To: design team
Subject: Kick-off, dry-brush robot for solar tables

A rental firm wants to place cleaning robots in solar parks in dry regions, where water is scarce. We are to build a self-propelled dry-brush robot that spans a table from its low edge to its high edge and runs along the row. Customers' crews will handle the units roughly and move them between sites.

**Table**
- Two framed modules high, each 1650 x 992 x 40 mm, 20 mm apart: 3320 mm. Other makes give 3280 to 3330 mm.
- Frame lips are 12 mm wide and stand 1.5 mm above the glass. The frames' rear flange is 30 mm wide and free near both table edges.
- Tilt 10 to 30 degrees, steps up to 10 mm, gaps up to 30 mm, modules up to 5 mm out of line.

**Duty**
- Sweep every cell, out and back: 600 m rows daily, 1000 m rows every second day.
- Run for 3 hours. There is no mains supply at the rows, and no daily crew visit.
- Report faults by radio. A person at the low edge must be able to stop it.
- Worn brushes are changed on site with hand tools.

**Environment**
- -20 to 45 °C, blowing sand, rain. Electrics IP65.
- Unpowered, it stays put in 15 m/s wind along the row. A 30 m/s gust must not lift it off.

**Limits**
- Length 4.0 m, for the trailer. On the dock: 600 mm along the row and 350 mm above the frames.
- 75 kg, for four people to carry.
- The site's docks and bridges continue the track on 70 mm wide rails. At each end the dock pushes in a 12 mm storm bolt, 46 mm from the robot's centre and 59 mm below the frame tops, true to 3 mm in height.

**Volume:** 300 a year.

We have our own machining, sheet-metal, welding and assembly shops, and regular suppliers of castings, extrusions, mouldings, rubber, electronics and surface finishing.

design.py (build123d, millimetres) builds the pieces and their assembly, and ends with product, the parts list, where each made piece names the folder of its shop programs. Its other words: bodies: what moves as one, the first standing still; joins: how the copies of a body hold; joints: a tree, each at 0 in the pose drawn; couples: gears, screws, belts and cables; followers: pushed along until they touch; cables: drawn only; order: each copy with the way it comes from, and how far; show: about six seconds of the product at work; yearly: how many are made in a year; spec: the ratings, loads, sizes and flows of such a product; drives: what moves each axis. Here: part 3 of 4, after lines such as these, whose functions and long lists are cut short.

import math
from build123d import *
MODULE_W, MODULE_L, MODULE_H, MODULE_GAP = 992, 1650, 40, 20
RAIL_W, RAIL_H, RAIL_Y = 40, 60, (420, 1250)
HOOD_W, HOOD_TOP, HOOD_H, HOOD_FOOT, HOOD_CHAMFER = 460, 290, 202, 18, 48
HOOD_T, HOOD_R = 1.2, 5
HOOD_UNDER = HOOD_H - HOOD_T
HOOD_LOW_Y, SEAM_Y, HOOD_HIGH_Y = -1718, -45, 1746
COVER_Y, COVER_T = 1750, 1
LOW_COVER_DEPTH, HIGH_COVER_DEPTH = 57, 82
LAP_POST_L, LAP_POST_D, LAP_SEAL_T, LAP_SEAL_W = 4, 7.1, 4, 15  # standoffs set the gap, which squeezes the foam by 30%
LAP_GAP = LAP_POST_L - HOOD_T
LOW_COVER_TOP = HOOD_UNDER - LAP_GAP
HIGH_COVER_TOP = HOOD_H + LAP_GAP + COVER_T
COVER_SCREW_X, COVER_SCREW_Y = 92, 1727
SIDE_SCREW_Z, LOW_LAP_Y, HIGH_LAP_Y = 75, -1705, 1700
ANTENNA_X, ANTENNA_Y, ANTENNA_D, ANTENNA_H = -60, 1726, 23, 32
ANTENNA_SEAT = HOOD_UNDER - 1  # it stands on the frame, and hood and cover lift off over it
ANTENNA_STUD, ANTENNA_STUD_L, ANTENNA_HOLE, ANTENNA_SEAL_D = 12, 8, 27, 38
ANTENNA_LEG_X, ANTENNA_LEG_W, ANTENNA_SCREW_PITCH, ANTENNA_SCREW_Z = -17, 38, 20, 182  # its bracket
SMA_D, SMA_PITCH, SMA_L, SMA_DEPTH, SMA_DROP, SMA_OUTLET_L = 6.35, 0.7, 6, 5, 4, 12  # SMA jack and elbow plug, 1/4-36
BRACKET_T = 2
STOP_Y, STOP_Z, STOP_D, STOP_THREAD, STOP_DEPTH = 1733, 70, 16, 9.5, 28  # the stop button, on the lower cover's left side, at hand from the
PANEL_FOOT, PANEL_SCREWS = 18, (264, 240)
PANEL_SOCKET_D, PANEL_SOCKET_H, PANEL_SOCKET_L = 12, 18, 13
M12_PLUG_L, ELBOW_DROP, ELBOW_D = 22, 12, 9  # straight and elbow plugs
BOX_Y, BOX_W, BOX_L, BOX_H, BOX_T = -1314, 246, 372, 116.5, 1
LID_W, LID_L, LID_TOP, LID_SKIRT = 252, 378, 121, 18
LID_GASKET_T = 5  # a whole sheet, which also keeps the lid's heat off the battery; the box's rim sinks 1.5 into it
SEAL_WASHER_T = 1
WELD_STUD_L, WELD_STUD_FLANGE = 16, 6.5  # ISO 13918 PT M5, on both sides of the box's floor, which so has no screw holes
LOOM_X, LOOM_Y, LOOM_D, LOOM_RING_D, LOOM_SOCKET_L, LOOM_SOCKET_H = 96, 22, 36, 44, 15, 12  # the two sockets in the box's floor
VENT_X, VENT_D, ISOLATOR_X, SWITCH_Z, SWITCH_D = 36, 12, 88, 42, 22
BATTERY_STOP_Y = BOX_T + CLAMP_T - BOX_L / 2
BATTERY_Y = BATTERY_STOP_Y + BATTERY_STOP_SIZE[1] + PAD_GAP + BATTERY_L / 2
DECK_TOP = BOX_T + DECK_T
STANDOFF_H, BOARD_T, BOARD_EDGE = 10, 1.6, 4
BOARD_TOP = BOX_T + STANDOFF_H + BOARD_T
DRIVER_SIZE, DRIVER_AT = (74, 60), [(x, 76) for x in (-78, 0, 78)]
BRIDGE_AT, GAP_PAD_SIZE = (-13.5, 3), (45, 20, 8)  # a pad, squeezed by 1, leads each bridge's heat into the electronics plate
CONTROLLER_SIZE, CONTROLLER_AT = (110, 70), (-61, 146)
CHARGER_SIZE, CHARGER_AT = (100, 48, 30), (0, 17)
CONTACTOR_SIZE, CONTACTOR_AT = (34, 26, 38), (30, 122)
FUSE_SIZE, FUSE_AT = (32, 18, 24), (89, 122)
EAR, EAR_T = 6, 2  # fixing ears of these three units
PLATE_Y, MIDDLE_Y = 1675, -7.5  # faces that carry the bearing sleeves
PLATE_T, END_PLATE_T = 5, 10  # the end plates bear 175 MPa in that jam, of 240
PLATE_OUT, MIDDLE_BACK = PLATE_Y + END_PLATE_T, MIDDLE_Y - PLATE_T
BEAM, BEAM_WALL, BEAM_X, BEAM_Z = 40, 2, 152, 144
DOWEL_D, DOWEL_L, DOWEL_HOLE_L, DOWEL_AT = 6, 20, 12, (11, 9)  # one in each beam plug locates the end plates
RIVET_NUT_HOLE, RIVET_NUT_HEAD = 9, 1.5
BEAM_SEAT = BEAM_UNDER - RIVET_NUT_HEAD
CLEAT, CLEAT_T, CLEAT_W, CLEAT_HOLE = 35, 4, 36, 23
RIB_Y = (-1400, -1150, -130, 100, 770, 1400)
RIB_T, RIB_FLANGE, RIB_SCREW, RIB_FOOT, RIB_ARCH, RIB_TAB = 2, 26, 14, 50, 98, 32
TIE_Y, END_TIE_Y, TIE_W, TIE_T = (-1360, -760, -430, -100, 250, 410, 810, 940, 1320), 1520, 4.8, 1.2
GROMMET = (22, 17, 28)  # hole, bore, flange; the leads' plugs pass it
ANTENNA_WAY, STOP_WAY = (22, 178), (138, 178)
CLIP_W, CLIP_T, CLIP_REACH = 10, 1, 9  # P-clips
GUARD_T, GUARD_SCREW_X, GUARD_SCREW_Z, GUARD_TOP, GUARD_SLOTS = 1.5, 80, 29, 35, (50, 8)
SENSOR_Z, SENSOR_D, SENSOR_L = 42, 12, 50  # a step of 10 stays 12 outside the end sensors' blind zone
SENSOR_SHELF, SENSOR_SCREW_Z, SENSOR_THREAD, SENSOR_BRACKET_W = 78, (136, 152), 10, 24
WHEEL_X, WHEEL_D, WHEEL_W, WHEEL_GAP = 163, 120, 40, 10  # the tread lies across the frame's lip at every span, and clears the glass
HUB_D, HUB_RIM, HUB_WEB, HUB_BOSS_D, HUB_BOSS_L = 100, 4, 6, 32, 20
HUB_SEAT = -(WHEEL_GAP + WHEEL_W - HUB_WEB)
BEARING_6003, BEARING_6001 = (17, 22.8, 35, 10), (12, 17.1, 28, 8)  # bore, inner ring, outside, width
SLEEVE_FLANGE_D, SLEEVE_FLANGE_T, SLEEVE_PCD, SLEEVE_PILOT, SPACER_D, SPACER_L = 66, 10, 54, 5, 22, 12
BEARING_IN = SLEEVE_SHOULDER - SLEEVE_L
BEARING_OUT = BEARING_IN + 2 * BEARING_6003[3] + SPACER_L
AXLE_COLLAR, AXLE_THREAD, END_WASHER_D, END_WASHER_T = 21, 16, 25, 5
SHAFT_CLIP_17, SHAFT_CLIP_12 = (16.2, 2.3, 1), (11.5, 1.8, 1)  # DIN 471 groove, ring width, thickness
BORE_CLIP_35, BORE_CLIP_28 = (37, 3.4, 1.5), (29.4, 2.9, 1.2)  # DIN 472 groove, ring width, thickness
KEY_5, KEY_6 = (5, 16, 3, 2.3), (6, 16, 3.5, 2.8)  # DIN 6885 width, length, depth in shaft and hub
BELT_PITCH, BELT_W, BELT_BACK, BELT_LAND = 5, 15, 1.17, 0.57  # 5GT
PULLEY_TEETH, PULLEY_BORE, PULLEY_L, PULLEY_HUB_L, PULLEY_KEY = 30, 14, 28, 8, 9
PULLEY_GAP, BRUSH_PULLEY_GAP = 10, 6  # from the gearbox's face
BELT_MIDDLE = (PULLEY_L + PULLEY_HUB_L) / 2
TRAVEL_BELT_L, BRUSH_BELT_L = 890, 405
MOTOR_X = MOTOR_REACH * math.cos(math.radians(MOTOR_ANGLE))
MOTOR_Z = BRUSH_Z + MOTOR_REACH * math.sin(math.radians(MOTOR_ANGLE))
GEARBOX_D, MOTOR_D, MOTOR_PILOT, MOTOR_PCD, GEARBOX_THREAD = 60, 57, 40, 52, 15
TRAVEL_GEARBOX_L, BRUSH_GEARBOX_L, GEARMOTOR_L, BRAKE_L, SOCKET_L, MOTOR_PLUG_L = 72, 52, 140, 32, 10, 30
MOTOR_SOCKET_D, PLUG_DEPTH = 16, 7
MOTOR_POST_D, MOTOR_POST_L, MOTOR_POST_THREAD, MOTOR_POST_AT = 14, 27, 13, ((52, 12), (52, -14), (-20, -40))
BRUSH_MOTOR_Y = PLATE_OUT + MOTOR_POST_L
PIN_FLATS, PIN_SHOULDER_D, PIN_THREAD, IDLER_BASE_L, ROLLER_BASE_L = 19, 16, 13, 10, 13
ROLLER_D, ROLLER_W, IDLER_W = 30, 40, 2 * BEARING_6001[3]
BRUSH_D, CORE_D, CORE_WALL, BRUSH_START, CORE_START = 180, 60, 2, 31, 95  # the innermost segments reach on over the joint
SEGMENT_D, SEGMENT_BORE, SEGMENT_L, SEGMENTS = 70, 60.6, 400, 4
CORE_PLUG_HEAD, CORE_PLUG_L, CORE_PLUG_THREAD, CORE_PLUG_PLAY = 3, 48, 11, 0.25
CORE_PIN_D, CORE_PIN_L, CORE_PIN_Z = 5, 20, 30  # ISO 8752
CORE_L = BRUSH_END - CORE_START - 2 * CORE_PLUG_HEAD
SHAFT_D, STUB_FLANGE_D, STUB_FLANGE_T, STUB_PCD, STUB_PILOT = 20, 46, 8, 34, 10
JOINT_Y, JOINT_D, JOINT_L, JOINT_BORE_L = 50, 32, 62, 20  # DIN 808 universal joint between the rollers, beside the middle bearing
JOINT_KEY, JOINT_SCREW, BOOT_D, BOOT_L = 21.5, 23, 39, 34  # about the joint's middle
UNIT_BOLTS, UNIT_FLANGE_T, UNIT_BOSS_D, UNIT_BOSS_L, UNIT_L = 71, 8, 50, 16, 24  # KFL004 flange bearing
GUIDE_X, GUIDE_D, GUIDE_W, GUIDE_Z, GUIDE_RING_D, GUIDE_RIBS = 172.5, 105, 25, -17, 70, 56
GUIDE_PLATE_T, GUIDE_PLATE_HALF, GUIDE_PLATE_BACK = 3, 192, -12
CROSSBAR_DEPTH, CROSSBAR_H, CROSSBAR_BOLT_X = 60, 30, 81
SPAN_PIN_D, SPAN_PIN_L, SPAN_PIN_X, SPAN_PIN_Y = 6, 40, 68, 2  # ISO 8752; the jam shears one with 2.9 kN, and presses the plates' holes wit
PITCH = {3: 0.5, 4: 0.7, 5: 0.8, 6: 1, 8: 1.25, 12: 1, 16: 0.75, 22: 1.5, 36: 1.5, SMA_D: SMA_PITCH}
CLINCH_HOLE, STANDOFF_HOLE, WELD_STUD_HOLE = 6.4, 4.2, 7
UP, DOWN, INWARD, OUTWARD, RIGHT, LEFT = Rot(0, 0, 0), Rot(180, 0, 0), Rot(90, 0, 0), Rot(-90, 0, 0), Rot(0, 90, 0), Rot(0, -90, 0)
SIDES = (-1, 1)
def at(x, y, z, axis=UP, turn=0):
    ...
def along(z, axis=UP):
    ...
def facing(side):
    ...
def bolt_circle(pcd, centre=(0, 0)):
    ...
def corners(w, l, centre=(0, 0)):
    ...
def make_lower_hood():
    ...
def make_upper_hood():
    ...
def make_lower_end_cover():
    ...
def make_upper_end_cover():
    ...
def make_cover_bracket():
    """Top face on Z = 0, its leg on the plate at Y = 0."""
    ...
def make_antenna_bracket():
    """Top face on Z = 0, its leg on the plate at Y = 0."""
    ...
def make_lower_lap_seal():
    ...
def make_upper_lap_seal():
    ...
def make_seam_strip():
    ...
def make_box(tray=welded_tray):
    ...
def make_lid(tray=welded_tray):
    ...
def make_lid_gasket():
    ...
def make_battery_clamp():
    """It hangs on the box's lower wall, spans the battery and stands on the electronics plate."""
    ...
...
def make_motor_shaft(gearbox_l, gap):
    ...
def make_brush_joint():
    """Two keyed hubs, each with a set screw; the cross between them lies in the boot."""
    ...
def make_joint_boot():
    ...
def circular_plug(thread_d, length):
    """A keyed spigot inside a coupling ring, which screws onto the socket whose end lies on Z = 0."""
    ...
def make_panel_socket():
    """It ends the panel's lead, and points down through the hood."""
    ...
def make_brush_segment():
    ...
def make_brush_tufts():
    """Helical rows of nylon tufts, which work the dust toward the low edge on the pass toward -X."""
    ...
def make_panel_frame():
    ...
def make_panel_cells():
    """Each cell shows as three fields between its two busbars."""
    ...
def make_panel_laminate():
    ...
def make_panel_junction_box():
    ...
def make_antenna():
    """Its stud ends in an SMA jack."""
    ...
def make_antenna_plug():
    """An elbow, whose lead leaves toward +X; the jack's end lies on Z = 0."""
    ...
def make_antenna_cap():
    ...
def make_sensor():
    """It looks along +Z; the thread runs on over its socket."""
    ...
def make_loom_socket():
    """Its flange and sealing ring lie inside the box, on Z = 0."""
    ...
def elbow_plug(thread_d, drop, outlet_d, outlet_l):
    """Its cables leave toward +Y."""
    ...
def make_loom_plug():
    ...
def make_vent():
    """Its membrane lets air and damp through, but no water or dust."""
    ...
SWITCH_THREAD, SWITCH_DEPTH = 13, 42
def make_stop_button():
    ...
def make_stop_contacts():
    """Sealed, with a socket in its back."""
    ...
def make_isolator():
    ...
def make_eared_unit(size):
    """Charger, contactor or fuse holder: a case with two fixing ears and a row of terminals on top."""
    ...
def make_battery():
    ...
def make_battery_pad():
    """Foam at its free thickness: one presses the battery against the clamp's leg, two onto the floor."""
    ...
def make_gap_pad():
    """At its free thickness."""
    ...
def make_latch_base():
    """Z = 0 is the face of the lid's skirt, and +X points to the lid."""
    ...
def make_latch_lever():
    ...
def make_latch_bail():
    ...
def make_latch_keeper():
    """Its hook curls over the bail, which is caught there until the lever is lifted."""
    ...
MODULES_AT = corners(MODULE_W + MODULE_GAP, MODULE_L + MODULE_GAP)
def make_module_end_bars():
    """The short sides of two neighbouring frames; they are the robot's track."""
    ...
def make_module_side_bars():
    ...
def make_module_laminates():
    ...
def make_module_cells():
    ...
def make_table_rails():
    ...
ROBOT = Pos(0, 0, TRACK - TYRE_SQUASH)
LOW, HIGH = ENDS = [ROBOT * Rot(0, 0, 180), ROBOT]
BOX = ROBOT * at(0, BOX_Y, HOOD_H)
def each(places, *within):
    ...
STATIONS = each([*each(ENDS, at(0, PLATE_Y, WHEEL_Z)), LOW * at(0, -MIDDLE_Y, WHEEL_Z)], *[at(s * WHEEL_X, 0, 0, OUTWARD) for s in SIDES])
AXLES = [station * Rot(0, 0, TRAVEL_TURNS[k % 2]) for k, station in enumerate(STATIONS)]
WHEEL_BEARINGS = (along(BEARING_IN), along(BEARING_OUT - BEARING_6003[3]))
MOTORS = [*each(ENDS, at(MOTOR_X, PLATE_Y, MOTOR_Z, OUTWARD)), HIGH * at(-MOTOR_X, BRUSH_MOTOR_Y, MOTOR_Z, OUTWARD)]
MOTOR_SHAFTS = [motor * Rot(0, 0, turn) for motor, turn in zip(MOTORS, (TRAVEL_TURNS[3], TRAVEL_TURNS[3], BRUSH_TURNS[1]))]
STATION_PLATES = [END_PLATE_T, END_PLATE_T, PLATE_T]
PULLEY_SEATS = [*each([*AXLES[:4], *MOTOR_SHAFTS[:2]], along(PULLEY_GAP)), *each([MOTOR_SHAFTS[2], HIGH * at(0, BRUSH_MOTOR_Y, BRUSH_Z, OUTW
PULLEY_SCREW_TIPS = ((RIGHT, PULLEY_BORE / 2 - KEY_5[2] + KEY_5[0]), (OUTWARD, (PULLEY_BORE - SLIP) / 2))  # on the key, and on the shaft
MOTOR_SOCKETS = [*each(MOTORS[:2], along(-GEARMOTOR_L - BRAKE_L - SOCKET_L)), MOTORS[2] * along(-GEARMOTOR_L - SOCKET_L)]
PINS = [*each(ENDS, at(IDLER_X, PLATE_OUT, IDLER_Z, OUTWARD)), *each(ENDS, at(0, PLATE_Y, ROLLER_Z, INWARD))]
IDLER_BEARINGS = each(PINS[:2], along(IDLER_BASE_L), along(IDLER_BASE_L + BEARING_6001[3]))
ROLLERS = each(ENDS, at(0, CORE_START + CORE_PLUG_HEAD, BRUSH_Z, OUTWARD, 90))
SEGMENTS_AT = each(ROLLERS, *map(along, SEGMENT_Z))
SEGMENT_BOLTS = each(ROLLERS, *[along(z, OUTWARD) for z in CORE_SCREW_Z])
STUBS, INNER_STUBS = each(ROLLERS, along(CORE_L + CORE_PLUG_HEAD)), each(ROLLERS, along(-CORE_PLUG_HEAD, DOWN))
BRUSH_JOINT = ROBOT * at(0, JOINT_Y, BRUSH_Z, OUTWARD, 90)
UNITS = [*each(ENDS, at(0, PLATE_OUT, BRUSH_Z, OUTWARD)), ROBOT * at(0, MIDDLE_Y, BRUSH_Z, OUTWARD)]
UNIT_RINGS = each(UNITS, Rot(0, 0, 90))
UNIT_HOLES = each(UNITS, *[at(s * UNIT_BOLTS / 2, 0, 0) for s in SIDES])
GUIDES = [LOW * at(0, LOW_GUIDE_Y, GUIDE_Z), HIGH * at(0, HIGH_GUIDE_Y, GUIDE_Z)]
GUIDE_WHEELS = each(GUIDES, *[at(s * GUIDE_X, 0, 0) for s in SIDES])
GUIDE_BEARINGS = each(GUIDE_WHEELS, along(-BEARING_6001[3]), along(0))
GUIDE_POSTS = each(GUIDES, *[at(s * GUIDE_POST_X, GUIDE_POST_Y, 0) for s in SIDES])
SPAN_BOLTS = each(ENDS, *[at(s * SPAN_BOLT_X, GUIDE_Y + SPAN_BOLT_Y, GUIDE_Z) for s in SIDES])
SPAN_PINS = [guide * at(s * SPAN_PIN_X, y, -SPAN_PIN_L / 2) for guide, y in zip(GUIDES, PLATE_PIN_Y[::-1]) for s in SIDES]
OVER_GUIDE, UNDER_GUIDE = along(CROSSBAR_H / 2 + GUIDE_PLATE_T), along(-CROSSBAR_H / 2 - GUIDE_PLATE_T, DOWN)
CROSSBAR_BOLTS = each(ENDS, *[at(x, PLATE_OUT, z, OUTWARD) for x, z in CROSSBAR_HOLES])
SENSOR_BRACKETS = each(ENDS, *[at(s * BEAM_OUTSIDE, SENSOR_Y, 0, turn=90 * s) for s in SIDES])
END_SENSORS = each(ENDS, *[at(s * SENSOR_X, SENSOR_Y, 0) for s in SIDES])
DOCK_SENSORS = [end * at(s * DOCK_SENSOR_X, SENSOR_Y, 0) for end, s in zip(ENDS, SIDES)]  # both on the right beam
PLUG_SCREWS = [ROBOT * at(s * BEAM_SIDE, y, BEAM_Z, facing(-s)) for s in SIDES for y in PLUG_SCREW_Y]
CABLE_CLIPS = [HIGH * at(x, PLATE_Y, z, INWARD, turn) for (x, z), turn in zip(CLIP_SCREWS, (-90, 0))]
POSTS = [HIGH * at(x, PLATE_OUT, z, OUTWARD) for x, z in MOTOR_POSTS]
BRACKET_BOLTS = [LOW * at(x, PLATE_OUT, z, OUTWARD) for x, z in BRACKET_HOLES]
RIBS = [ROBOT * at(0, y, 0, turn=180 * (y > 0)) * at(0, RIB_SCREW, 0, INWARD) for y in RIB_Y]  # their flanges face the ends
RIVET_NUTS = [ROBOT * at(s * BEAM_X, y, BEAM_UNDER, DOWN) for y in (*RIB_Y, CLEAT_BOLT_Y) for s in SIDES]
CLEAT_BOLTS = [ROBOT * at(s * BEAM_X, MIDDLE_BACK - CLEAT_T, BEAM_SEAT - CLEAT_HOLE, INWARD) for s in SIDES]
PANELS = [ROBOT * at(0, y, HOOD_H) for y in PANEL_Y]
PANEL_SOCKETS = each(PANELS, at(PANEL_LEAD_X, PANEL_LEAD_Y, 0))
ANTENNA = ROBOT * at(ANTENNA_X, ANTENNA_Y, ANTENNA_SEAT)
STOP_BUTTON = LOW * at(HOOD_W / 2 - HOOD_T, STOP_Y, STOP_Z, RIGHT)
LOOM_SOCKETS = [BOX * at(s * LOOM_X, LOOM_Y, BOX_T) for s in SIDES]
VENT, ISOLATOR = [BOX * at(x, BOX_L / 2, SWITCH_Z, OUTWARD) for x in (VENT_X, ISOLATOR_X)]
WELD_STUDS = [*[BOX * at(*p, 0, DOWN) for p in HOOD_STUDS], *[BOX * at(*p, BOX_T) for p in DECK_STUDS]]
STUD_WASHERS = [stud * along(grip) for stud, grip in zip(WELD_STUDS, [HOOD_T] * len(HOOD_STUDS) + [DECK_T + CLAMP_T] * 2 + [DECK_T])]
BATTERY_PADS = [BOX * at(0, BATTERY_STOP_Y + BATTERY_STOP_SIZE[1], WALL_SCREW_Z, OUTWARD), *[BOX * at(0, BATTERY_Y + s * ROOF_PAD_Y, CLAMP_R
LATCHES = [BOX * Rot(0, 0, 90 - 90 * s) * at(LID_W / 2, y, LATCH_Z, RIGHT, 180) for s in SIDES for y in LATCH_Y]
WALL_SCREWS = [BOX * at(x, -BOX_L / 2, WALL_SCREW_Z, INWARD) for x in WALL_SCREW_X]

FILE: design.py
# Each screw of the skin, with the grip from its head to the back of the sheet that holds its nut or standoff
HOOD_SCREWS = [
    *[(ROBOT * at(s * HOOD_W / 2, y, SIDE_SCREW_Z, facing(s)), HOOD_T + RIB_T) for y in RIB_Y for s in SIDES],
    *[(ROBOT * at(s * HOOD_W / 2, LOW_LAP_Y, SIDE_SCREW_Z, facing(s)), HOOD_T + COVER_T) for s in SIDES],
    *[(ROBOT * at(s * (HOOD_W / 2 + COVER_T), HIGH_LAP_Y, SIDE_SCREW_Z, facing(s)), HOOD_T + COVER_T) for s in SIDES],
    *[(ROBOT * at(s * COVER_SCREW_X, -COVER_SCREW_Y, LOW_COVER_TOP), COVER_T + BRACKET_T) for s in SIDES],
    *[(ROBOT * at(s * COVER_SCREW_X, COVER_SCREW_Y, HIGH_COVER_TOP), HIGH_COVER_TOP - HOOD_UNDER) for s in SIDES]]
CLINCH_NUTS = [place * along(-grip, DOWN) for place, grip in HOOD_SCREWS[:-2]]


def copies(places, piece):
    return [place * piece for place in places]


if __name__ == "__main__":
    assembly = Compound(children=[
        along(RAIL_H) * make_table_rails(),  # Table rails-1
        *copies([at(0, y + s * MODULE_L / 2, RAIL_H, turn=90 - 90 * s) for _, y in MODULES_AT[::2] for s in SIDES], make_module_end_bars()),  # Module end bars
        along(RAIL_H) * make_module_side_bars(),  # Module side bars-1
        along(RAIL_H) * make_module_laminates(),  # Module laminates-1
        along(RAIL_H) * make_module_cells(),  # Module cells-1

        ROBOT * make_lower_hood(),  # Lower hood-1
        ROBOT * make_upper_hood(),  # Upper hood-1
        LOW * at(0, COVER_Y, 0, INWARD) * make_lower_end_cover(),  # Lower end cover-1
        HIGH * at(0, COVER_Y, 0, INWARD) * make_upper_end_cover(),  # Upper end cover-1
        LOW * at(0, PLATE_OUT, LOW_COVER_TOP - COVER_T) * make_cover_bracket(),  # Cover bracket-1
        *copies(each(BRACKET_BOLTS, along(BRACKET_T)), make_flange_bolt(6, 20)),  # Bracket bolt
        *copies(each(BRACKET_BOLTS, along(-END_PLATE_T, DOWN)), make_flange_nut(6)),  # Bracket nut
        ROBOT * at(0, HOOD_LOW_Y + 1, 0) * make_lower_lap_seal(),  # Lower lap seal-1
        ROBOT * at(0, COVER_Y - HIGH_COVER_DEPTH + 1, 0) * make_upper_lap_seal(),  # Upper lap seal-1
        ROBOT * at(0, SEAM_Y, 0) * make_seam_strip(),  # Seam strip-1
        *copies([place for place, _ in HOOD_SCREWS], make_button_screw(5, 10)),  # Hood screw
        *copies(CLINCH_NUTS, make_clinch_nut()),  # Clinch nut
        *copies([place * along(-grip) for place, grip in HOOD_SCREWS[-2:]], make_ring(LAP_POST_D, 5, LAP_POST_L)),  # Lap standoff
        *copies(PANELS, make_panel_frame()),  # Panel frame
        *copies(PANELS, make_panel_laminate()),  # Panel laminate
        *copies(PANELS, make_panel_cells()),  # Panel cells
        *copies(PANELS, make_panel_junction_box()),  # Panel junction box
        *copies(each(PANELS, *[at(*p, -HOOD_T, DOWN) for p in corners(*PANEL_SCREWS)]), make_flange_bolt(5, 10)),  # Panel screw
        *copies(PANEL_SOCKETS, make_panel_socket()),  # Panel socket
        *copies(each(PANEL_SOCKETS, along(-HOOD_T, DOWN)), make_nut(PANEL_SOCKET_D, 17, 4)),  # Socket nut
        *copies(each(PANEL_SOCKETS, along(-PANEL_SOCKET_L)), elbow_plug(PANEL_SOCKET_D, ELBOW_DROP, ELBOW_D, M12_PLUG_L)),  # Panel plug
        ANTENNA * make_antenna(),  # Antenna-1
        ANTENNA * make_antenna_cap(),  # Antenna cap-1
        ANTENNA * along(-BRACKET_T, DOWN) * make_nut(ANTENNA_STUD, 17, 4),  # Antenna nut-1
        ANTENNA * along(-ANTENNA_STUD_L - SMA_L) * make_antenna_plug(),  # Antenna plug-1
        HIGH * at(ANTENNA_LEG_X, PLATE_OUT, ANTENNA_SEAT) * make_antenna_bracket(),  # Antenna bracket-1
        *copies([HIGH * at(x, PLATE_OUT + BRACKET_T, z, OUTWARD) for x, z in ANTENNA_SCREWS], make_button_screw(5, 10)),  # Antenna screw
        HIGH * at(ANTENNA_X, ANTENNA_Y, HOOD_H + (LAP_GAP - LAP_SEAL_T) / 2) * make_ring(ANTENNA_SEAL_D, ANTENNA_D - 1, LAP_SEAL_T),  # Antenna seal-1
        *copies(CABLE_CLIPS, make_cable_clip()),  # Cable clip
        *copies(each(CABLE_CLIPS, along(2 * CLIP_T)), make_button_screw(5, 10)),  # Clip screw
        STOP_BUTTON * make_stop_button(),  # Stop button-1
        STOP_BUTTON * make_stop_contacts(),  # Stop contacts-1
        STOP_BUTTON * along(-COVER_T, DOWN) * make_ring(20, STOP_D, 4),  # Stop nut-1
        STOP_BUTTON * along(-STOP_DEPTH - SOCKET_L) * circular_plug(PANEL_SOCKET_D, M12_PLUG_L),  # Stop plug-1

        *copies([ROBOT * at(s * BEAM_X, 0, BEAM_Z) for s in SIDES], make_beam()),  # Beam
        *copies([ROBOT * at(s * BEAM_X, e * PLATE_Y, BEAM_Z, turn=90 - 90 * e) for s in SIDES for e in SIDES], make_beam_plug()),  # Beam plug
        *copies(PLUG_SCREWS, make_button_screw(8, 50)),  # Plug screw
        *copies(each(PLUG_SCREWS, along(-BEAM, DOWN)), make_flange_nut(8)),  # Plug nut
        *copies(each(ENDS, *[at(x, PLATE_Y - DOWEL_L / 2, z, OUTWARD) for x, z in DOWELS]), make_dowel()),  # Dowel
        *copies([ROBOT * at(s * BEAM_X, y, BEAM_Z, turn=90 - 90 * s) for s in SIDES for y in TIE_Y], make_cable_tie()),  # Cable tie
        *copies([ROBOT * at(s * BEAM_X, e * END_TIE_Y, BEAM_Z, turn=90 - 90 * s) for s in SIDES for e in SIDES], make_end_tie()),  # End tie
        LOW * at(0, PLATE_OUT, 0, INWARD) * make_lower_end_plate(),  # Lower end plate-1
        HIGH * at(0, PLATE_OUT, 0, INWARD) * make_upper_end_plate(),  # Upper end plate-1
        *copies(each(ENDS, *[at(x, PLATE_OUT, z, OUTWARD) for x, z in PLUG_END_SCREWS]), make_cap_screw(8, 25)),  # End plate screw
        *copies([end * at(x, PLATE_OUT, z, OUTWARD) for end, (x, z) in zip(ENDS, (STOP_WAY, ANTENNA_WAY))], make_grommet(GROMMET, END_PLATE_T)),  # Plate grommet
        LOW * at(0, -MIDDLE_BACK, 0, INWARD) * make_middle_plate(),  # Middle plate-1
        *copies([ROBOT * at(s * BEAM_X, MIDDLE_BACK, BEAM_SEAT, RIGHT, -90) for s in SIDES], make_cleat()),  # Cleat
        *copies(CLEAT_BOLTS, make_flange_bolt(6, 20)),  # Cleat bolt
        *copies(each(CLEAT_BOLTS, along(-CLEAT_T - PLATE_T, DOWN)), make_flange_nut(6)),  # Cleat nut
        *copies(RIBS, make_rib()),  # Rib
        *copies(RIVET_NUTS, make_rivet_nut()),  # Rivet nut

        *copies([*each(RIVET_NUTS[:-2], along(RIVET_NUT_HEAD + RIB_T)), *each(RIVET_NUTS[-2:], along(RIVET_NUT_HEAD + CLEAT_T))], make_flange_bolt(6, 20)),  # Beam bolt

        *copies(STATIONS, make_bearing_sleeve()),  # Bearing sleeve
        *copies([station * at(*p, STATION_PLATES[k // 2]) for k, station in enumerate(STATIONS) for p in bolt_circle(SLEEVE_PCD)], make_cap_screw(5, 20)),  # Sleeve screw
        *copies(each(STATIONS, *WHEEL_BEARINGS), make_outer_ring(BEARING_6003)),  # Wheel bearing outer ring
        *copies(each(STATIONS, *WHEEL_BEARINGS), make_inner_ring(BEARING_6003)),  # Wheel bearing inner ring
        *copies(each(STATIONS, along(BEARING_IN + BEARING_6003[3])), make_bearing_spacer()),  # Bearing spacer
        *copies(each(STATIONS, along(BEARING_OUT)), make_circlip(*BORE_CLIP_35, False)),  # Sleeve circlip
        *copies(AXLES, make_axle()),  # Axle
        *copies(each(AXLES, along(BEARING_OUT)), make_circlip(*SHAFT_CLIP_17, True)),  # Axle circlip
        *copies(each(AXLES, along(HUB_SEAT - HUB_BOSS_L / 2)), make_key(BEARING_6003[0], KEY_5)),  # Wheel key
        *copies(each(AXLES, along(HUB_SEAT)), make_wheel_hub()),  # Wheel hub
        *copies(each(AXLES, along(-WHEEL_GAP - WHEEL_W / 2)), make_running_tyre()),  # Running tyre
        *copies(each(AXLES, along(HUB_SEAT - HUB_BOSS_L, DOWN)), make_wheel_washer()),  # Wheel washer
        *copies(each(AXLES, along(HUB_SEAT - HUB_BOSS_L - END_WASHER_T, DOWN)), make_button_screw(6, 16)),  # Wheel screw

        *copies(MOTORS[:2], make_gearbox(TRAVEL_GEARBOX_L)),  # Travel gearbox
        *copies(MOTORS[:2], make_travel_motor()),  # Travel motor
        *copies(MOTORS[:2], make_travel_brake()),  # Travel brake
        *copies(MOTOR_SHAFTS[:2], make_motor_shaft(TRAVEL_GEARBOX_L, PULLEY_GAP)),  # Travel motor shaft
        MOTORS[2] * make_gearbox(BRUSH_GEARBOX_L),  # Brush gearbox-1
        MOTORS[2] * make_brush_motor(),  # Brush motor-1
        MOTOR_SHAFTS[2] * make_motor_shaft(BRUSH_GEARBOX_L, BRUSH_PULLEY_GAP),  # Brush motor shaft-1
        *copies([motor * at(*p, t) for motor, t in zip(MOTORS, STATION_PLATES) for p in bolt_circle(MOTOR_PCD)], make_cap_screw(5, 18)),  # Motor screw
        *copies(MOTOR_SOCKETS, circular_plug(MOTOR_SOCKET_D, MOTOR_PLUG_L)),  # Motor plug
        HIGH * at(-MOTOR_X, BRUSH_MOTOR_Y + PLATE_T, MOTOR_Z, INWARD) * make_motor_plate(),  # Motor plate-1
        *copies(POSTS, make_motor_post()),  # Motor post
        *copies(each(POSTS, along(-END_PLATE_T, DOWN)), make_flange_bolt(6, 20)),  # Motor post bolt
        *copies(each(POSTS, along(MOTOR_POST_L + PLATE_T)), make_flange_bolt(6, 16)),  # Motor plate bolt
        *copies(PULLEY_SEATS, make_pulley()),  # Pulley
        *copies(each(PULLEY_SEATS, along(PULLEY_KEY)), make_key(PULLEY_BORE, KEY_5)),  # Pulley key
        *copies(each(PULLEY_SEATS, *[along(PULLEY_HUB_L / 2, axis) * along(r + PULLEY_SCREW_L) for axis, r in PULLEY_SCREW_TIPS]), make_set_screw(PULLEY_SCREW_L)),  # Pulley set screw
        *copies(each(ENDS, at(0, PLATE_Y + PULLEY_GAP + BELT_MIDDLE, 0, INWARD)), make_belt(TRAVEL_WHEELS)),  # Travel belt
        HIGH * at(0, BRUSH_MOTOR_Y + BRUSH_PULLEY_GAP + BELT_MIDDLE, 0, INWARD) * make_belt(BRUSH_WHEELS),  # Brush belt-1
        *copies(each(ENDS, at(0, PLATE_OUT, 0)), make_belt_guard()),  # Belt guard
        *copies(each(ENDS, *[at(x, PLATE_OUT + GUARD_T, z, OUTWARD) for x, z in GUARD_SCREWS]), make_button_screw(5, 10)),  # Guard screw
        *copies(PINS[:2], make_idler_pin()),  # Idler pin
        *copies(PINS[2:], make_roller_pin()),  # Roller pin
        *copies(each(PINS, along(-END_PLATE_T, DOWN)), make_flange_bolt(8, 20)),  # Pin bolt
        *copies([*each(PINS[:2], along(IDLER_BASE_L + IDLER_W)), *each(PINS[2:], along(ROLLER_BASE_L + ROLLER_W))], make_circlip(*SHAFT_CLIP_12, True)),  # Pin circlip
        *copies(IDLER_BEARINGS, make_outer_ring(BEARING_6001)),  # Idler outer ring
        *copies(IDLER_BEARINGS, make_inner_ring(BEARING_6001)),  # Idler inner ring
        *copies(each(PINS[2:], along(ROLLER_BASE_L + 0.2)), make_anti_lift_roller()),  # Anti-lift roller

        *copies(ROLLERS, make_brush_core()),  # Brush core
        *copies(each(ROLLERS, along(-CORE_PLUG_HEAD), along(CORE_L + CORE_PLUG_HEAD, DOWN)), make_core_plug()),  # Core plug
        *copies(each(ROLLERS, *[at(CORE_PIN_L - CORE_D / 2, 0, z, LEFT) for z in CORE_PINS]), make_spring_pin(CORE_PIN_D, CORE_PIN_L)),  # Core pin
        *copies(SEGMENTS_AT, make_brush_segment()),  # Brush sleeve
        *copies(SEGMENTS_AT, make_brush_tufts()),  # Brush tufts
        *copies(each(SEGMENT_BOLTS, along(SEGMENT_D / 2)), make_cap_screw(5, 80)),  # Brush screw
        *copies(each(SEGMENT_BOLTS, along(-SEGMENT_D / 2, DOWN)), make_lock_nut(5)),  # Brush nut
        *copies(STUBS, make_stub_shaft()),  # Stub shaft
        INNER_STUBS[0] * make_middle_shaft(),  # Middle shaft-1
        INNER_STUBS[1] * make_joint_stub(),  # Joint stub-1
        *copies(each([*STUBS, *INNER_STUBS], *[at(*p, STUB_FLANGE_T) for p in bolt_circle(STUB_PCD)]), make_cap_screw(5, 18)),  # Stub screw
        BRUSH_JOINT * make_brush_joint(),  # Brush joint-1
        BRUSH_JOINT * make_joint_boot(),  # Joint boot-1
        *copies([BRUSH_JOINT * along(s * JOINT_KEY) for s in SIDES], make_key(SHAFT_D, KEY_6)),  # Brush key
        *copies([BRUSH_JOINT * at(-JOURNAL_R - PULLEY_SCREW_L, 0, s * JOINT_SCREW, LEFT) for s in SIDES], make_set_screw(PULLEY_SCREW_L)),  # Joint set screw
        *copies(UNITS, make_flange_unit()),  # Brush bearing
        *copies(UNIT_RINGS, make_flange_unit_ring()),  # Brush bearing ring
        *copies(each(UNIT_RINGS, at(-JOURNAL_R - 5, 0, UNIT_GRUB, LEFT)), make_set_screw(5)),  # Bearing set screw
        *copies(each(UNIT_HOLES[:4], along(UNIT_FLANGE_T)), make_flange_bolt(8, 30)),  # Bearing bolt
        *copies(each(UNIT_HOLES[4:], along(UNIT_FLANGE_T)), make_flange_bolt(8, 25)),  # Middle bearing bolt
        *copies([hole * along(-STATION_PLATES[k // 2], DOWN) for k, hole in enumerate(UNIT_HOLES)], make_flange_nut(8)),  # Bearing nut

        *copies(each(ENDS, at(0, CROSSBAR_Y, GUIDE_Z)), make_crossbar()),  # Crossbar
        *copies(each(CROSSBAR_BOLTS, along(-END_PLATE_T, DOWN)), make_sunk_screw(80)),  # Crossbar bolt
        *copies(each(CROSSBAR_BOLTS, along(CROSSBAR_DEPTH)), make_carrying_handle()),  # Carrying handle
        *copies(each(GUIDES, along(CROSSBAR_H / 2)), make_top_guide_plate()),  # Top guide plate
        *copies(each(GUIDES, along(-CROSSBAR_H / 2 - GUIDE_PLATE_T)), make_bottom_guide_plate()),  # Bottom guide plate
        *copies(each(GUIDE_POSTS, along(-CROSSBAR_H / 2)), make_guide_post()),  # Guide post
        *copies(each(GUIDE_POSTS, OVER_GUIDE), make_flange_bolt(6, 45)),  # Guide post bolt
        *copies(each(GUIDE_POSTS, UNDER_GUIDE), make_flange_nut(6)),  # Guide post nut
        *copies(each([*GUIDE_WHEELS, *SPAN_BOLTS], OVER_GUIDE), make_flange_bolt(8, 45)),  # Guide bolt
        *copies(each([*GUIDE_WHEELS, *SPAN_BOLTS], UNDER_GUIDE), make_flange_nut(8)),  # Guide nut
        *copies(SPAN_PINS, make_spring_pin(SPAN_PIN_D, SPAN_PIN_L)),  # Span pin
        *copies(each(GUIDE_WHEELS, along(-CROSSBAR_H / 2)), make_guide_axle()),  # Guide axle
        *copies(each(GUIDE_WHEELS, along(BEARING_6001[3])), make_guide_spacer()),  # Guide spacer
        *copies(GUIDE_BEARINGS, make_outer_ring(BEARING_6001)),  # Guide bearing outer ring
        *copies(GUIDE_BEARINGS, make_inner_ring(BEARING_6001)),  # Guide bearing inner ring
        *copies(each(GUIDE_WHEELS, along(-BEARING_6001[3], DOWN)), make_circlip(*BORE_CLIP_28, False)),  # Guide circlip
        *copies(GUIDE_WHEELS, make_guide_hub()),  # Guide hub
        *copies(GUIDE_WHEELS, make_guide_tyre()),  # Guide tyre

        *copies(each(SENSOR_BRACKETS, along(SENSOR_SHELF)), make_sensor_bracket()),  # Sensor bracket
        *copies(each(SENSOR_BRACKETS, *[at(0, -BRACKET_T, z, INWARD) for z in SENSOR_SCREW_Z]), make_button_screw(5, 12)),  # Sensor screw
        *copies(each(END_SENSORS, along(SENSOR_Z, DOWN)), make_sensor()),  # End sensor
        *copies(each(DOCK_SENSORS, along(SENSOR_Z, DOWN)), make_sensor()),  # Dock sensor
        *copies(each(END_SENSORS + DOCK_SENSORS, along(SENSOR_Z + SENSOR_L, DOWN)), elbow_plug(SENSOR_D, ELBOW_DROP, ELBOW_D, M12_PLUG_L)),  # Sensor plug
        *copies(each(END_SENSORS + DOCK_SENSORS, along(SENSOR_SHELF, DOWN), along(SENSOR_SHELF + BRACKET_T)), make_nut(SENSOR_D, 17, 4)),  # Sensor nut

        BOX * make_box(),  # Box-1
        BOX * along(LID_TOP, DOWN) * make_lid(),  # Lid-1
        BOX * along(LID_TOP - BOX_T - LID_GASKET_T) * make_lid_gasket(),  # Lid gasket-1
        *copies(LATCHES, make_latch_base()),  # Latch base
        *copies(LATCHES, make_latch_lever()),  # Latch lever
        *copies(LATCHES, make_latch_bail()),  # Latch bail
        *copies(LATCHES, make_latch_keeper()),  # Latch keeper
        *copies(WELD_STUDS, make_weld_stud()),  # Weld stud
        *copies(STUD_WASHERS, make_ring(10, 5.3, SMALL_WASHER_T)),  # Box washer
        *copies(each(STUD_WASHERS, along(SMALL_WASHER_T)), make_lock_nut(5)),  # Box nut
        *copies(WALL_SCREWS, make_ring(10, 5.7, SEAL_WASHER_T)),  # Sealing washer
        *copies(each(WALL_SCREWS, along(SEAL_WASHER_T)), make_button_screw(5, 10)),  # Wall screw
        *copies(LOOM_SOCKETS, make_loom_socket()),  # Loom socket
        *copies(each(LOOM_SOCKETS, along(-BOX_T, DOWN)), make_ring(LOOM_RING_D, LOOM_D, 5)),  # Loom nut
        *copies(each(LOOM_SOCKETS, along(-LOOM_SOCKET_L)), make_loom_plug()),  # Loom plug
        VENT * make_vent(),  # Vent-1
        VENT * along(-BOX_T, DOWN) * make_nut(VENT_D, 17, 4),  # Vent nut-1
        ISOLATOR * make_isolator(),  # Isolator-1
        ISOLATOR * along(-BOX_T, DOWN) * make_ring(29, SWITCH_D, 6),  # Switch nut-1
        BOX * at(0, BATTERY_Y, BOX_T) * make_battery(),  # Battery-1
        BOX * make_battery_clamp(),  # Battery clamp-1
        BOX * at(0, BATTERY_STOP_Y, BOX_T) * make_battery_stop(),  # Battery stop-1
        *copies(BATTERY_PADS, make_battery_pad()),  # Battery pad
        BOX * along(BOX_T) * make_electronics_plate(),  # Electronics plate-1
        *copies([BOX * at(*p, BOX_T) for p in STANDOFFS_AT], make_ring(STANDOFF_HOLE, 3, STANDOFF_H)),  # Standoff
        *copies([BOX * at(*p, BOARD_TOP) for p in STANDOFFS_AT], make_pan_screw(3, 6, 5.6, 2.4)),  # Board screw
        *copies([BOX * at(*p, BOX_T + STANDOFF_H) for p in DRIVER_AT], make_driver_board()),  # Driver board
        *copies([BOX * at(*p, DECK_TOP) * at(*BRIDGE_AT, 0) for p in DRIVER_AT], make_gap_pad()),  # Thermal pad
        BOX * at(*CONTROLLER_AT, BOX_T + STANDOFF_H) * make_controller_board(),  # Controller board-1
        *copies([BOX * at(*p, BOX_T) for p in STUDS_AT], make_ring(4, 0, 12)),  # Stud
        *copies([BOX * at(*p, DECK_TOP + EAR_T) for p in STUDS_AT], make_lock_nut(4)),  # Stud nut
        BOX * at(*CHARGER_AT, DECK_TOP) * make_eared_unit(CHARGER_SIZE),  # Charger-1
        BOX * at(*CONTACTOR_AT, DECK_TOP) * make_eared_unit(CONTACTOR_SIZE),  # Contactor-1
        BOX * at(*FUSE_AT, DECK_TOP) * make_eared_unit(FUSE_SIZE),  # Fuse holder-1
    ])


# The product

SHEET, PROFILE, BAR, STAINLESS, STAINLESS_BAR = "aluminium 5052-H32", "aluminium 6063-T6", "aluminium 6061-T6", "stainless steel 304", "stainless steel 303"


def made(material, finish, *pieces, **more):
    return {name: {"folder": name.lower().replace(" ", "_").replace("-", "_"), "material": material, "finish": finish, **more} for name in pieces}


def bought(name, material, finish, grams, **more):
    return {"bought": name, "material": material, "finish": finish, "grams": grams, **more}


def standard(name, *pieces):
    return {piece: {"bought": name, "finish": "stainless steel"} for piece in pieces}


def thread(d, male, start, end, pitch=None):
    return {"male": male, "d": d, "pitch": pitch or PITCH[d], "from": list(start), "to": list(end)}


def male(d, z0, z1):
    return [thread(d, True, (0, 0, z0), (0, 0, z1))]


def tapped(d, z0, z1, spots=((0, 0),)):
    return [thread(d, False, (*p, z0), (*p, z1)) for p in spots]


def flange_bolts(d, length, *pieces):
    grams = round(0.0062 * d * d * (length + 2.8 * d), 1)
    return {p: bought(f"serrated hex flange bolt M{d} x {length}, A2-70, DIN 6921", STAINLESS, "stainless steel", grams, threads=male(d, -max(1, length - 2 * d - 6), -length)) for p in pieces}


def flange_nuts(d, grams, *pieces):
    return {p: bought(f"serrated flange nut M{d}, A2, DIN 6923", STAINLESS, "stainless steel", grams, threads=tapped(d, 0, d)) for p in pieces}


def sealed_bearing(number, size, outer, inner):
    """outer, inner: each ring's pieces and grams."""
    name = f"deep-groove ball bearing {number}-2RS, {size[0]} x {size[2]} x {size[3]}, two contact seals, greased for life"
    return {p: bought(name, "bearing steel 100Cr6", "steel", grams) for *pieces, grams in (outer, inner) for p in pieces}


def circlip(name, grams):
    return bought(name, "stainless spring steel 301", "stainless steel", grams, flexible=True)


def rubber(name, grams, **more):
    return bought(name, "rubber EPDM", "black rubber", grams, **more)


def foam(name, grams):
    return bought(name, "foam", "black foam", grams)


TABLE = "photovoltaic table of four 60-cell modules, 1650 x 992 x 40"
TRACK_GRAMS = 3600
PANEL = "framed solar panel 18 V 20 W, 530 x 282 x 25, with M5 rivet nuts"
TRAVEL_GEARMOTOR = "brushless planetary gear motor 60 mm, 24 V 60 W, 3000 rpm, 75:1, gearbox 20 N m, side load 700 N, spring-applied brake 0.5 N m 24 V 7 W, Hall sensors, lip seal, IP65"
BRUSH_GEARMOTOR = "brushless planetary gear motor 60 mm, 24 V 120 W, 3000 rpm, 18:1, gearbox 15 N m, side load 700 N, Hall sensors, lip seal, IP65"
BRUSH_SEGMENT = "helical roller brush segment 180 x 400, for a 60 core, UV-stabilised nylon bristles 0.2 mm"
FLANGE_UNIT = "sealed self-aligning flange bearing unit KFL004, shaft 20"
LATCH = "weld-on toggle latch 40 x 15, wire bail, stainless, 200 N"
BOOTED_JOINT = "needle-bearing universal joint DIN 808, 20 x 32 x 62, keyways, greased boot, 20 N m"
STOP = "emergency stop button 16 mm, 30 mm head, twist release, 1 NC, sealed back with M12 socket, IP65"
AERIAL = "LoRa antenna 868 MHz, M12 stud with SMA jack, IP67"

PIECES = {
    **made(SHEET, "#d9dad6 paint", "Lower hood", "Upper hood"),
    **made(STAINLESS, "polished stainless steel", "Lower end cover", "Upper end cover"),
    **made(STAINLESS, "stainless steel", "Box", "Lid", "Cover bracket", "Antenna bracket", "Sensor bracket", "Top guide plate", "Bottom guide plate", "Wheel washer"),
    **made(SHEET, "aluminium", "Middle plate", "Rib", "Motor plate", "Belt guard", "Battery clamp", "Electronics plate"),
    **made(BAR, "aluminium", "Lower end plate", threads=tapped(5, 0, END_PLATE_T, GUARD_SCREWS)),
    **made(BAR, "aluminium", "Upper end plate", threads=tapped(5, 0, END_PLATE_T, GUARD_SCREWS + ANTENNA_SCREWS + CLIP_SCREWS)),
    **made(PROFILE, "aluminium", "Beam", "Cleat", "Brush core"),
    **made(BAR, "#1d2322 paint", "Crossbar"),
    **made(BAR, "aluminium", "Beam plug", "Motor post", "Bearing sleeve", "Bearing spacer", "Wheel hub", "Guide hub", "Core plug", "Battery stop", "Carrying handle"),
    **made(STAINLESS_BAR, "stainless steel", "Axle", "Idler pin", "Roller pin", "Stub shaft", "Middle shaft", "Joint stub", "Guide axle", "Guide spacer", "Guide post"),
    **made("acetal (POM)", "black plastic", "Anti-lift roller"),
    **made("rubber EPDM", "black rubber", "Running tyre"),
    **made("TPU", "#1f55b0 plastic", "Guide tyre"),
    **made("foam", "black foam", "Lid gasket"),
    **made("FR4", "green", "Driver board", "Controller board"),

    "Table rails": bought(TABLE, "aluminium", "aluminium", 8300, prop=True),
    "Module end bars": bought(TABLE, "aluminium", "aluminium", TRACK_GRAMS // 4),
    "Module side bars": bought(TABLE, "aluminium", "aluminium", 6000, prop=True),
    "Module laminates": bought(TABLE, "glass", "white", 58000, prop=True),
    "Module cells": bought(TABLE, "silicon", "#2f2c3c plastic", 2600, prop=True),
    "Panel frame": bought(PANEL, "aluminium", "#e8e9ea paint", 450, threads=tapped(5, 0, 8, corners(*PANEL_SCREWS))),
    "Panel laminate": bought(PANEL, "glass", "white", 1230),
    "Panel cells": bought(PANEL, "silicon", "#70859e plastic", 70),
    "Panel junction box": bought(PANEL, "ABS", "black plastic", 40),
    "Panel socket": bought("keyed circular bulkhead socket M12, 2 pins, 250 V 4 A, side entry, IP67", "brass", "nickel", 16, threads=male(PANEL_SOCKET_D, 0, -PANEL_SOCKET_L)),
    **{p: bought(f"keyed circular {form} plug M12, {pins} pins, 250 V 4 A, screw-locked, IP67", "PA6", "black plastic", 9, threads=tapped(PANEL_SOCKET_D, 0, PLUG_DEPTH))
       for p, form, pins in (("Panel plug", "elbow", 2), ("Stop plug", "straight", 2), ("Sensor plug", "elbow", 3))},
    "Antenna": bought(AERIAL, "brass", "nickel", 45, threads=male(ANTENNA_STUD, 0, -ANTENNA_STUD_L) + male(SMA_D, -ANTENNA_STUD_L, -ANTENNA_STUD_L - SMA_L)),
    "Antenna plug": bought("SMA elbow plug for 3 mm coaxial cable, crimped, IP67", "brass", "nickel", 4, threads=tapped(SMA_D, 0, SMA_DEPTH)),
    "Antenna seal": foam("closed-cell EPDM foam sealing ring 38 x 22 x 4, self-adhesive", 0.5),
    "Cable clip": bought("P-clip for 3 mm cable, 10 wide, black UV-stabilised nylon", "PA6", "black plastic", 0.5),
    "Antenna cap": bought(AERIAL, "ASA", "black plastic", 2),
    **{p: bought("thin nut M12 x 1, nickel-plated brass", "brass", "nickel", 4, threads=tapped(12, 0, 4)) for p in ("Antenna nut", "Sensor nut", "Socket nut", "Vent nut")},
    "End sensor": bought("ultrasonic proximity sensor M12 x 50, range 20 to 150, 10 to 30 V 25 mA, NPN normally open, M12 socket, IP67", "brass", "nickel", 25, threads=male(SENSOR_D, 0, -SENSOR_L)),
    "Dock sensor": bought("magnetic proximity sensor M12 x 50, range 60, 10 to 30 V 10 mA, NPN normally open, M12 socket, IP67", "brass", "nickel", 22, threads=male(SENSOR_D, 0, -SENSOR_L)),
    **{p: foam("soft closed-cell EPDM foam tape 15 x 4, self-adhesive, cut to length", 4) for p in ("Lower lap seal", "Upper lap seal")},
    "Seam strip": rubber("EPDM T-section joint strip 10 wide, cut to length", 15),
    "Battery pad": foam("closed-cell EPDM foam tape 20 x 5, self-adhesive, cut to length", 3),
    **{p: bought("cable tie 4.8 x 250, black UV-stabilised nylon, 220 N", "PA6", "black plastic", 1.5, flexible=True) for p in ("Cable tie", "End tie")},
    "Plate grommet": rubber("rubber grommet for a 22 mm hole, 22 x 17, 10 mm panel", 3, flexible=True),

    "Travel gearbox": bought(TRAVEL_GEARMOTOR, "steel", "steel", 1050, threads=tapped(5, 0, -GEARBOX_THREAD, bolt_circle(MOTOR_PCD))),
    "Travel motor": bought(TRAVEL_GEARMOTOR, "aluminium", "black paint", 620),
    "Travel brake": bought(TRAVEL_GEARMOTOR, "aluminium", "black paint", 260, threads=male(MOTOR_SOCKET_D, -GEARMOTOR_L - BRAKE_L - 2, -GEARMOTOR_L - BRAKE_L - SOCKET_L)),
    "Travel motor shaft": bought(TRAVEL_GEARMOTOR, "steel C45", "steel", 85),
    "Brush gearbox": bought(BRUSH_GEARMOTOR, "steel", "steel", 780, threads=tapped(5, 0, -GEARBOX_THREAD, bolt_circle(MOTOR_PCD))),
    "Brush motor": bought(BRUSH_GEARMOTOR, "aluminium", "black paint", 900, threads=male(MOTOR_SOCKET_D, -GEARMOTOR_L - 2, -GEARMOTOR_L - SOCKET_L)),
    "Brush motor shaft": bought(BRUSH_GEARMOTOR, "steel C45", "steel", 70),
    "Motor plug": bought("keyed circular motor plug M16, 3 + 7 pins, 12 A, screw-locked, IP67", "PA6", "black plastic", 22, threads=tapped(MOTOR_SOCKET_D, 0, PLUG_DEPTH)),
    "Pulley": bought("timing pulley 5GT, 30 teeth, 15 mm belt, bore 14, keyway", BAR, "aluminium", 95, threads=[
        thread(5, False, (PULLEY_BORE / 2 + KEY_5[3], 0, PULLEY_HUB_L / 2), (PULLEY_HUB_D / 2, 0, PULLEY_HUB_L / 2)),
        thread(5, False, (0, PULLEY_BORE / 2, PULLEY_HUB_L / 2), (0, PULLEY_HUB_D / 2, PULLEY_HUB_L / 2))]),
    "Travel belt": bought(f"timing belt 5GT (GT3), 15 wide, 420 N, endless, {TRAVEL_BELT_L} long, {TRAVEL_BELT_L // BELT_PITCH} teeth", "rubber", "black rubber", 44, flexible=True),
    "Brush belt": bought(f"timing belt 5GT (GT3), 15 wide, 420 N, endless, {BRUSH_BELT_L} long, {BRUSH_BELT_L // BELT_PITCH} teeth", "rubber", "black rubber", 19, flexible=True),
    "Brush sleeve": bought(BRUSH_SEGMENT, "PP", "white plastic", 330),
    "Brush tufts": bought(BRUSH_SEGMENT, "nylon bristles", "#1d4f9c plastic", 160),
    "Brush bearing": bought(FLANGE_UNIT, "zinc", "zinc", 130),
    "Brush bearing ring": bought(FLANGE_UNIT, "stainless steel 420", "steel", 55, threads=[thread(5, False, (-SHAFT_D / 2, 0, UNIT_GRUB), (-UNIT_RING_D / 2, 0, UNIT_GRUB))]),
    "Brush joint": bought(BOOTED_JOINT, "alloy steel 42CrMo4", "zinc steel", 240, threads=[thread(5, False, (-SHAFT_D / 2, 0, s * JOINT_SCREW), (-JOINT_D / 2, 0, s * JOINT_SCREW)) for s in SIDES]),
    "Joint boot": bought(BOOTED_JOINT, "rubber NBR", "black rubber", 10),
    **sealed_bearing(6003, BEARING_6003, ("Wheel bearing outer ring", 27), ("Wheel bearing inner ring", 12)),
    **sealed_bearing(6001, BEARING_6001, ("Idler outer ring", "Guide bearing outer ring", 15), ("Idler inner ring", "Guide bearing inner ring", 7)),
    "Sleeve circlip": circlip("bore circlip DIN 472 35 x 1.5, groove 37 x 1.6", 3.3),
    "Guide circlip": circlip("bore circlip DIN 472 28 x 1.2, groove 29.4 x 1.3", 1.8),
    "Axle circlip": circlip("shaft circlip DIN 471 17 x 1, groove 16.2 x 1.1", 0.8),
    "Pin circlip": circlip("shaft circlip DIN 471 12 x 1, groove 11.5 x 1.1", 0.5),
    **{p: bought("parallel key DIN6885 A 5 x 5 x 16, A4", "stainless steel 316", "stainless steel", 2.9) for p in ("Wheel key", "Pulley key")},
    "Brush key": bought("parallel key DIN6885 A 6 x 6 x 16, A4", "stainless steel 316", "stainless steel", 4.2),
    "Core pin": bought("slotted spring pin ISO 8752 5 x 20, heavy duty, stainless", "stainless spring steel 301", "stainless steel", 1.8),
    "Span pin": bought("slotted spring pin ISO 8752 6 x 40, heavy duty, stainless", "stainless spring steel 301", "stainless steel", 5.4),

    "Battery": bought("LiFePO4 battery pack 25.6 V 30 Ah, with protection board and thermistor, 40 A", "PVC", "#2d6fb5 plastic", 6300),
    "Charger": bought("step-up MPPT solar charge controller, 5 to 60 V 8 A in, 24 V LiFePO4 5 A out", "aluminium", "black anodised aluminium", 180),
    "Contactor": bought("DC contactor 40 A, coil 24 V 2 W", "PA6", "black plastic", 70),
    "Thermal pad": bought("soft thermal gap pad 45 x 20 x 8, 3 W/mK, insulating, self-adhesive", "silicone", "grey rubber", 21),
    "Fuse holder": bought("blade fuse holder with 25 A fuse, 32 V", "PA6", "black plastic", 20),
    "Stop button": bought(STOP, "PA6", "red plastic", 11, threads=[thread(STOP_D, True, (0, 0, 0), (0, 0, -STOP_THREAD), 1)]),
    "Stop contacts": bought(STOP, "PA6", "grey plastic", 12, threads=male(PANEL_SOCKET_D, -STOP_DEPTH - 2, -STOP_DEPTH - SOCKET_L)),
    "Stop nut": bought("panel nut M16 x 1", "PA6", "grey plastic", 1.5, threads=[thread(STOP_D, False, (0, 0, 0), (0, 0, 4), 1)]),
    "Isolator": bought("battery isolator switch 22 mm, 32 V 40 A, IP65", "PA6", "black plastic", 50, threads=male(SWITCH_D, 0, -SWITCH_THREAD)),
    "Switch nut": bought("panel nut M22 x 1.5", "PA6", "grey plastic", 2, threads=tapped(SWITCH_D, 0, 6)),
    "Loom socket": bought("keyed circular bulkhead socket M36 with sealing ring, 30 contacts 13 A and one coaxial, IP67", "PA6", "black plastic", 45, threads=male(LOOM_D, 0, -LOOM_SOCKET_L)),
    "Loom nut": bought("slotted panel nut M36 x 1.5", "PA6", "black plastic", 4, threads=tapped(LOOM_D, 0, 5)),
    "Loom plug": bought("keyed circular elbow plug M36, 30 contacts 13 A and one coaxial, screw-locked, with cable clamp, IP67", "PA6", "black plastic", 65, threads=tapped(LOOM_D, 0, PLUG_DEPTH)),
    "Vent": bought("pressure-equalising membrane vent M12 x 1 with sealing ring, IP67", "PA6", "grey plastic", 3, threads=male(VENT_D, 0, -8)),
    "Weld stud": bought("weld stud M5 x 16, ISO 13918 PT, A2", STAINLESS, "stainless steel", 2.1, threads=male(5, 2, WELD_STUD_L)),
    "Latch base": bought(LATCH, STAINLESS, "stainless steel", 4),
    "Latch lever": bought(LATCH, STAINLESS, "stainless steel", 2.5),
    "Latch bail": bought(LATCH, "stainless spring steel 301", "stainless steel", 1.1),
    "Latch keeper": bought("weld-on hooked catch plate for toggle latch 40, stainless", STAINLESS, "stainless steel", 1.2),

    # Screws without teeth or insert are set with medium thread-locker
    **standard("ISO7380 M5x10", "Hood screw", "Guard screw", "Wall screw", "Antenna screw", "Clip screw"),
    **standard("ISO7380 M5x12", "Sensor screw"),
    **standard("ISO7380 M6x16", "Wheel screw"),
    **standard("ISO7380 M8x50", "Plug screw"),
    **standard("ISO4762 M5x18", "Stub screw", "Motor screw"),
    **standard("ISO4762 M5x20", "Sleeve screw"),
    **standard("ISO4762 M5x80", "Brush screw"),
    **standard("ISO4762 M8x25", "End plate screw"),
    **standard("ISO10642 M8x80", "Crossbar bolt"),
    **standard("ISO2338 6x20", "Dowel"),
    **standard("ISO4026 M5x5", "Bearing set screw"),
    **standard("ISO4026 M5x6", "Pulley set screw", "Joint set screw"),
    **standard("ISO7045 M3x6", "Board screw"),
    **standard("ISO7089 M5", "Box washer"),

    **standard("ISO10511 M4", "Stud nut"),
    **standard("ISO7040 M5", "Box nut", "Brush nut"),
    **standard("CLINCH M5", "Clinch nut"),  # of the hardened kind, for stainless sheet
    **standard("STANDOFF M3x10", "Standoff"),
    **standard("STANDOFF M5x4", "Lap standoff"),
    **standard("STUD M4x12", "Stud"),
    "Sealing washer": bought("bonded sealing washer M5, 5.7 x 10 x 1, stainless with EPDM lip", STAINLESS, "stainless steel", 0.4),
    "Rivet nut": bought("blind rivet nut M6, flat head, knurled, sheet 0.5-3, A2", STAINLESS, "stainless steel", 4.3, threads=tapped(6, -7.5, -14)),
    **flange_bolts(5, 10, "Panel screw"),
    **flange_bolts(6, 16, "Motor plate bolt"),
    **flange_bolts(6, 20, "Cleat bolt", "Beam bolt", "Bracket bolt", "Motor post bolt"),
    **flange_bolts(6, 45, "Guide post bolt"),
    **flange_bolts(8, 20, "Pin bolt"),
    **flange_bolts(8, 25, "Middle bearing bolt"),
    **flange_bolts(8, 30, "Bearing bolt"),
    **flange_bolts(8, 45, "Guide bolt"),
    **flange_nuts(6, 3.5, "Bracket nut", "Cleat nut", "Guide post nut"),
    **flange_nuts(8, 7.9, "Bearing nut", "Guide nut", "Plug nut"),
}


def lot(piece, k=0, n=1):
    """The names of the k-th lot of n copies of a piece."""
    return [f"{piece}-{k * n + i + 1}" for i in range(n)]


def set_of(k, *pieces):
    """The k-th copy of each piece; (piece, n) where n copies belong together."""
    return [name for p in pieces for name in (lot(p, k) if isinstance(p, str) else lot(p[0], k, p[1]))]


def spot(place, *point):
    return [round(v, 3) for v in (place * Pos(*point)).position]


def way(place, *direction):
    return [round(v, 4) for v in (place * Pos(*direction)).position - place.position]


ABOVE, BELOW = [0, 0, 1], [0, 0, -1]
OUT = [[0, -1, 0], [0, 1, 0], [0, -1, 0]]  # away from the lower, upper and middle plate
IN = [[0, -y, 0] for _, y, _ in OUT]


def put(names, side=None, travel=40):
    step = {"put": [names] if isinstance(names, str) else names}
    return {**step, "from": side, "travel": travel} if side else step


def lifted_in(names, first, drop):
    """Brought up from below, and then moved home along the slope."""
    return {**put(names), "path": [first, [0, 0, -drop]]}


def group(name, *steps):
    return {"group": name, "steps": list(steps)}


def clinch(number):
    return put(f"Clinch nut-{number}", way(CLINCH_NUTS[number - 1], 0, 0, 1), 6)


def hood_screws(*numbers):
    return [put(f"Hood screw-{n}", way(HOOD_SCREWS[n - 1][0], 0, 0, 1), 15) for n in numbers]


def wheel_unit(k):
    out, inward = OUT[k // 2], IN[k // 2]
    rings = ("Wheel bearing outer ring", "Wheel bearing inner ring")
    return [
        group(f"wheel {k + 1}", put(lot("Wheel hub", k)), {**put(lot("Running tyre", k)), "in_place": "poured"}),  # vulcanised on in a mould
        # A tube on the inner ring presses each bearing onto the axle; the outer rings then slide into the sleeve
        group(f"axle {k + 1}", put(lot("Axle", k)), put(set_of(2 * k, *rings), out, 75), put(lot("Bearing spacer", k), out, 65), put(set_of(2 * k + 1, *rings), out, 55), put(lot("Axle circlip", k), out)),
        group(f"wheel unit {k + 1}", put(lot("Bearing sleeve", k)), put(f"@axle {k + 1}", out, 80), put(lot("Sleeve circlip", k), out), put(lot("Wheel key", k), way(AXLES[k], 1, 0, 0), 8),
              put(f"@wheel {k + 1}", inward, 60), put(lot("Wheel washer", k), inward, 10), put(lot("Wheel screw", k), inward, 20))]


def wheel_pair(e):
    return [*[lifted_in(f"@wheel unit {2 * e + k}", [40 * v for v in IN[e]], 140) if e == 2 else put(f"@wheel unit {2 * e + k}", IN[e], 50) for k in (1, 2)],
            put(lot("Sleeve screw", e, 8), OUT[e], 25)]


def pulley_steps(k):
    shaft = PULLEY_SEATS[k]
    return [put(lot("Pulley key", k), way(shaft, 1, 0, 0), 6), put(lot("Pulley", k), way(shaft, 0, 0, 1), 32),
            *[{**put(screw), "path": [way(shaft, *out), way(shaft, 0, 0, 60)]} for screw, out in zip(lot("Pulley set screw", k, 2), ((20, 0, 0), (0, 20, 0)))]]


def bearing_nuts(e, back=13):
    return lifted_in(lot("Bearing nut", e, 2), way(UNITS[e], 0, 0, -back), 100)


def carriage(e):
    out, inward = OUT[e], IN[e]
    return group(
        f"carriage {e + 1}", put(["Lower end plate-1", "Upper end plate-1"][e]), put(lot("Idler pin", e), out, 10), put(lot("Pin bolt", e), inward, 25), *wheel_pair(e),
        put(set_of(e, "Travel gearbox", "Travel motor", "Travel brake", "Travel motor shaft"), inward), put(lot("Motor screw", e, 4), out, 20),
        *pulley_steps(2 * e), *pulley_steps(2 * e + 1), *pulley_steps(4 + e),
        *[put(set_of(2 * e + k, "Idler outer ring", "Idler inner ring"), out, 25) for k in (0, 1)], put(lot("Pin circlip", e), out, 10), put(lot("Crossbar", e), out, 10),
        put(lot("Crossbar bolt", e, 2), inward, 90), put(lot("Carrying handle", e, 2), out, 15), put(lot("Plate grommet", e), out, 15),
        *([put(lot("Motor post", 0, 3), out, 10), put(lot("Motor post bolt", 0, 3), inward, 25)] if e else
          [put("@cover bracket", out, 10), put(lot("Bracket bolt", 0, 2), out, 25), put(lot("Bracket nut", 0, 2), inward, 14)]))


def guide_bar(e):
    rings, wheels = ("Guide bearing outer ring", "Guide bearing inner ring"), (2 * e, 2 * e + 1)
    return [
        *[group(f"guide wheel {k + 1}", put(lot("Guide hub", k)), put(lot("Guide tyre", k), ABOVE, 30),  # injected round the hub
                put(set_of(2 * k + 1, *rings), BELOW, 25), put(set_of(2 * k, *rings), BELOW, 25), put(lot("Guide circlip", k), BELOW, 10), put(lot("Guide axle", k), BELOW), put(lot("Guide spacer", k), ABOVE, 12)) for k in wheels],
        group(f"guide bar {e + 1}", put(lot("Bottom guide plate", e)), *[put(f"@guide wheel {k + 1}", ABOVE) for k in wheels], put(lot("Guide post", e, 2), ABOVE),
              put(lot("Top guide plate", e), ABOVE), put(lot("Guide bolt", e, 2) + lot("Guide post bolt", e, 2), ABOVE, 50), put(lot("Guide nut", e, 2) + lot("Guide post nut", e, 2), BELOW, 15))]


def roller(e):
    out, inward = OUT[e], IN[e]
    inner_end = ([put("Joint stub-1", inward, 15), put(lot("Stub screw", 3, 4), inward, 25), put("Brush key-2", BELOW, 8), put(set_of(0, "Brush joint", "Joint boot"), inward, 25), put("Joint set screw-2", ABOVE, 10)] if e else
                 [put("Middle shaft-1", inward, 15), put(lot("Stub screw", 2, 4), inward, 25), put(set_of(2, "Brush bearing", "Brush bearing ring"), inward, 50), put("Brush key-1", BELOW, 8)])
    return group(
        f"roller {e + 1}", put(lot("Brush core", e)), put(lot("Core plug", 2 * e), inward, 50), put(lot("Core plug", 2 * e + 1), out, 50), put(lot("Core pin", e, 2), ABOVE, 25), *inner_end,
        *[step for k, z in enumerate(SEGMENT_Z) for n in [SEGMENTS * e + k] for step in (
            put(set_of(n, "Brush sleeve", "Brush tufts"), out, CORE_L - z + 10), put(lot("Brush screw", n), way(SEGMENT_BOLTS[n], 0, 0, 1), 140), put(lot("Brush nut", n), way(SEGMENT_BOLTS[n], 0, 0, -1), 60))])
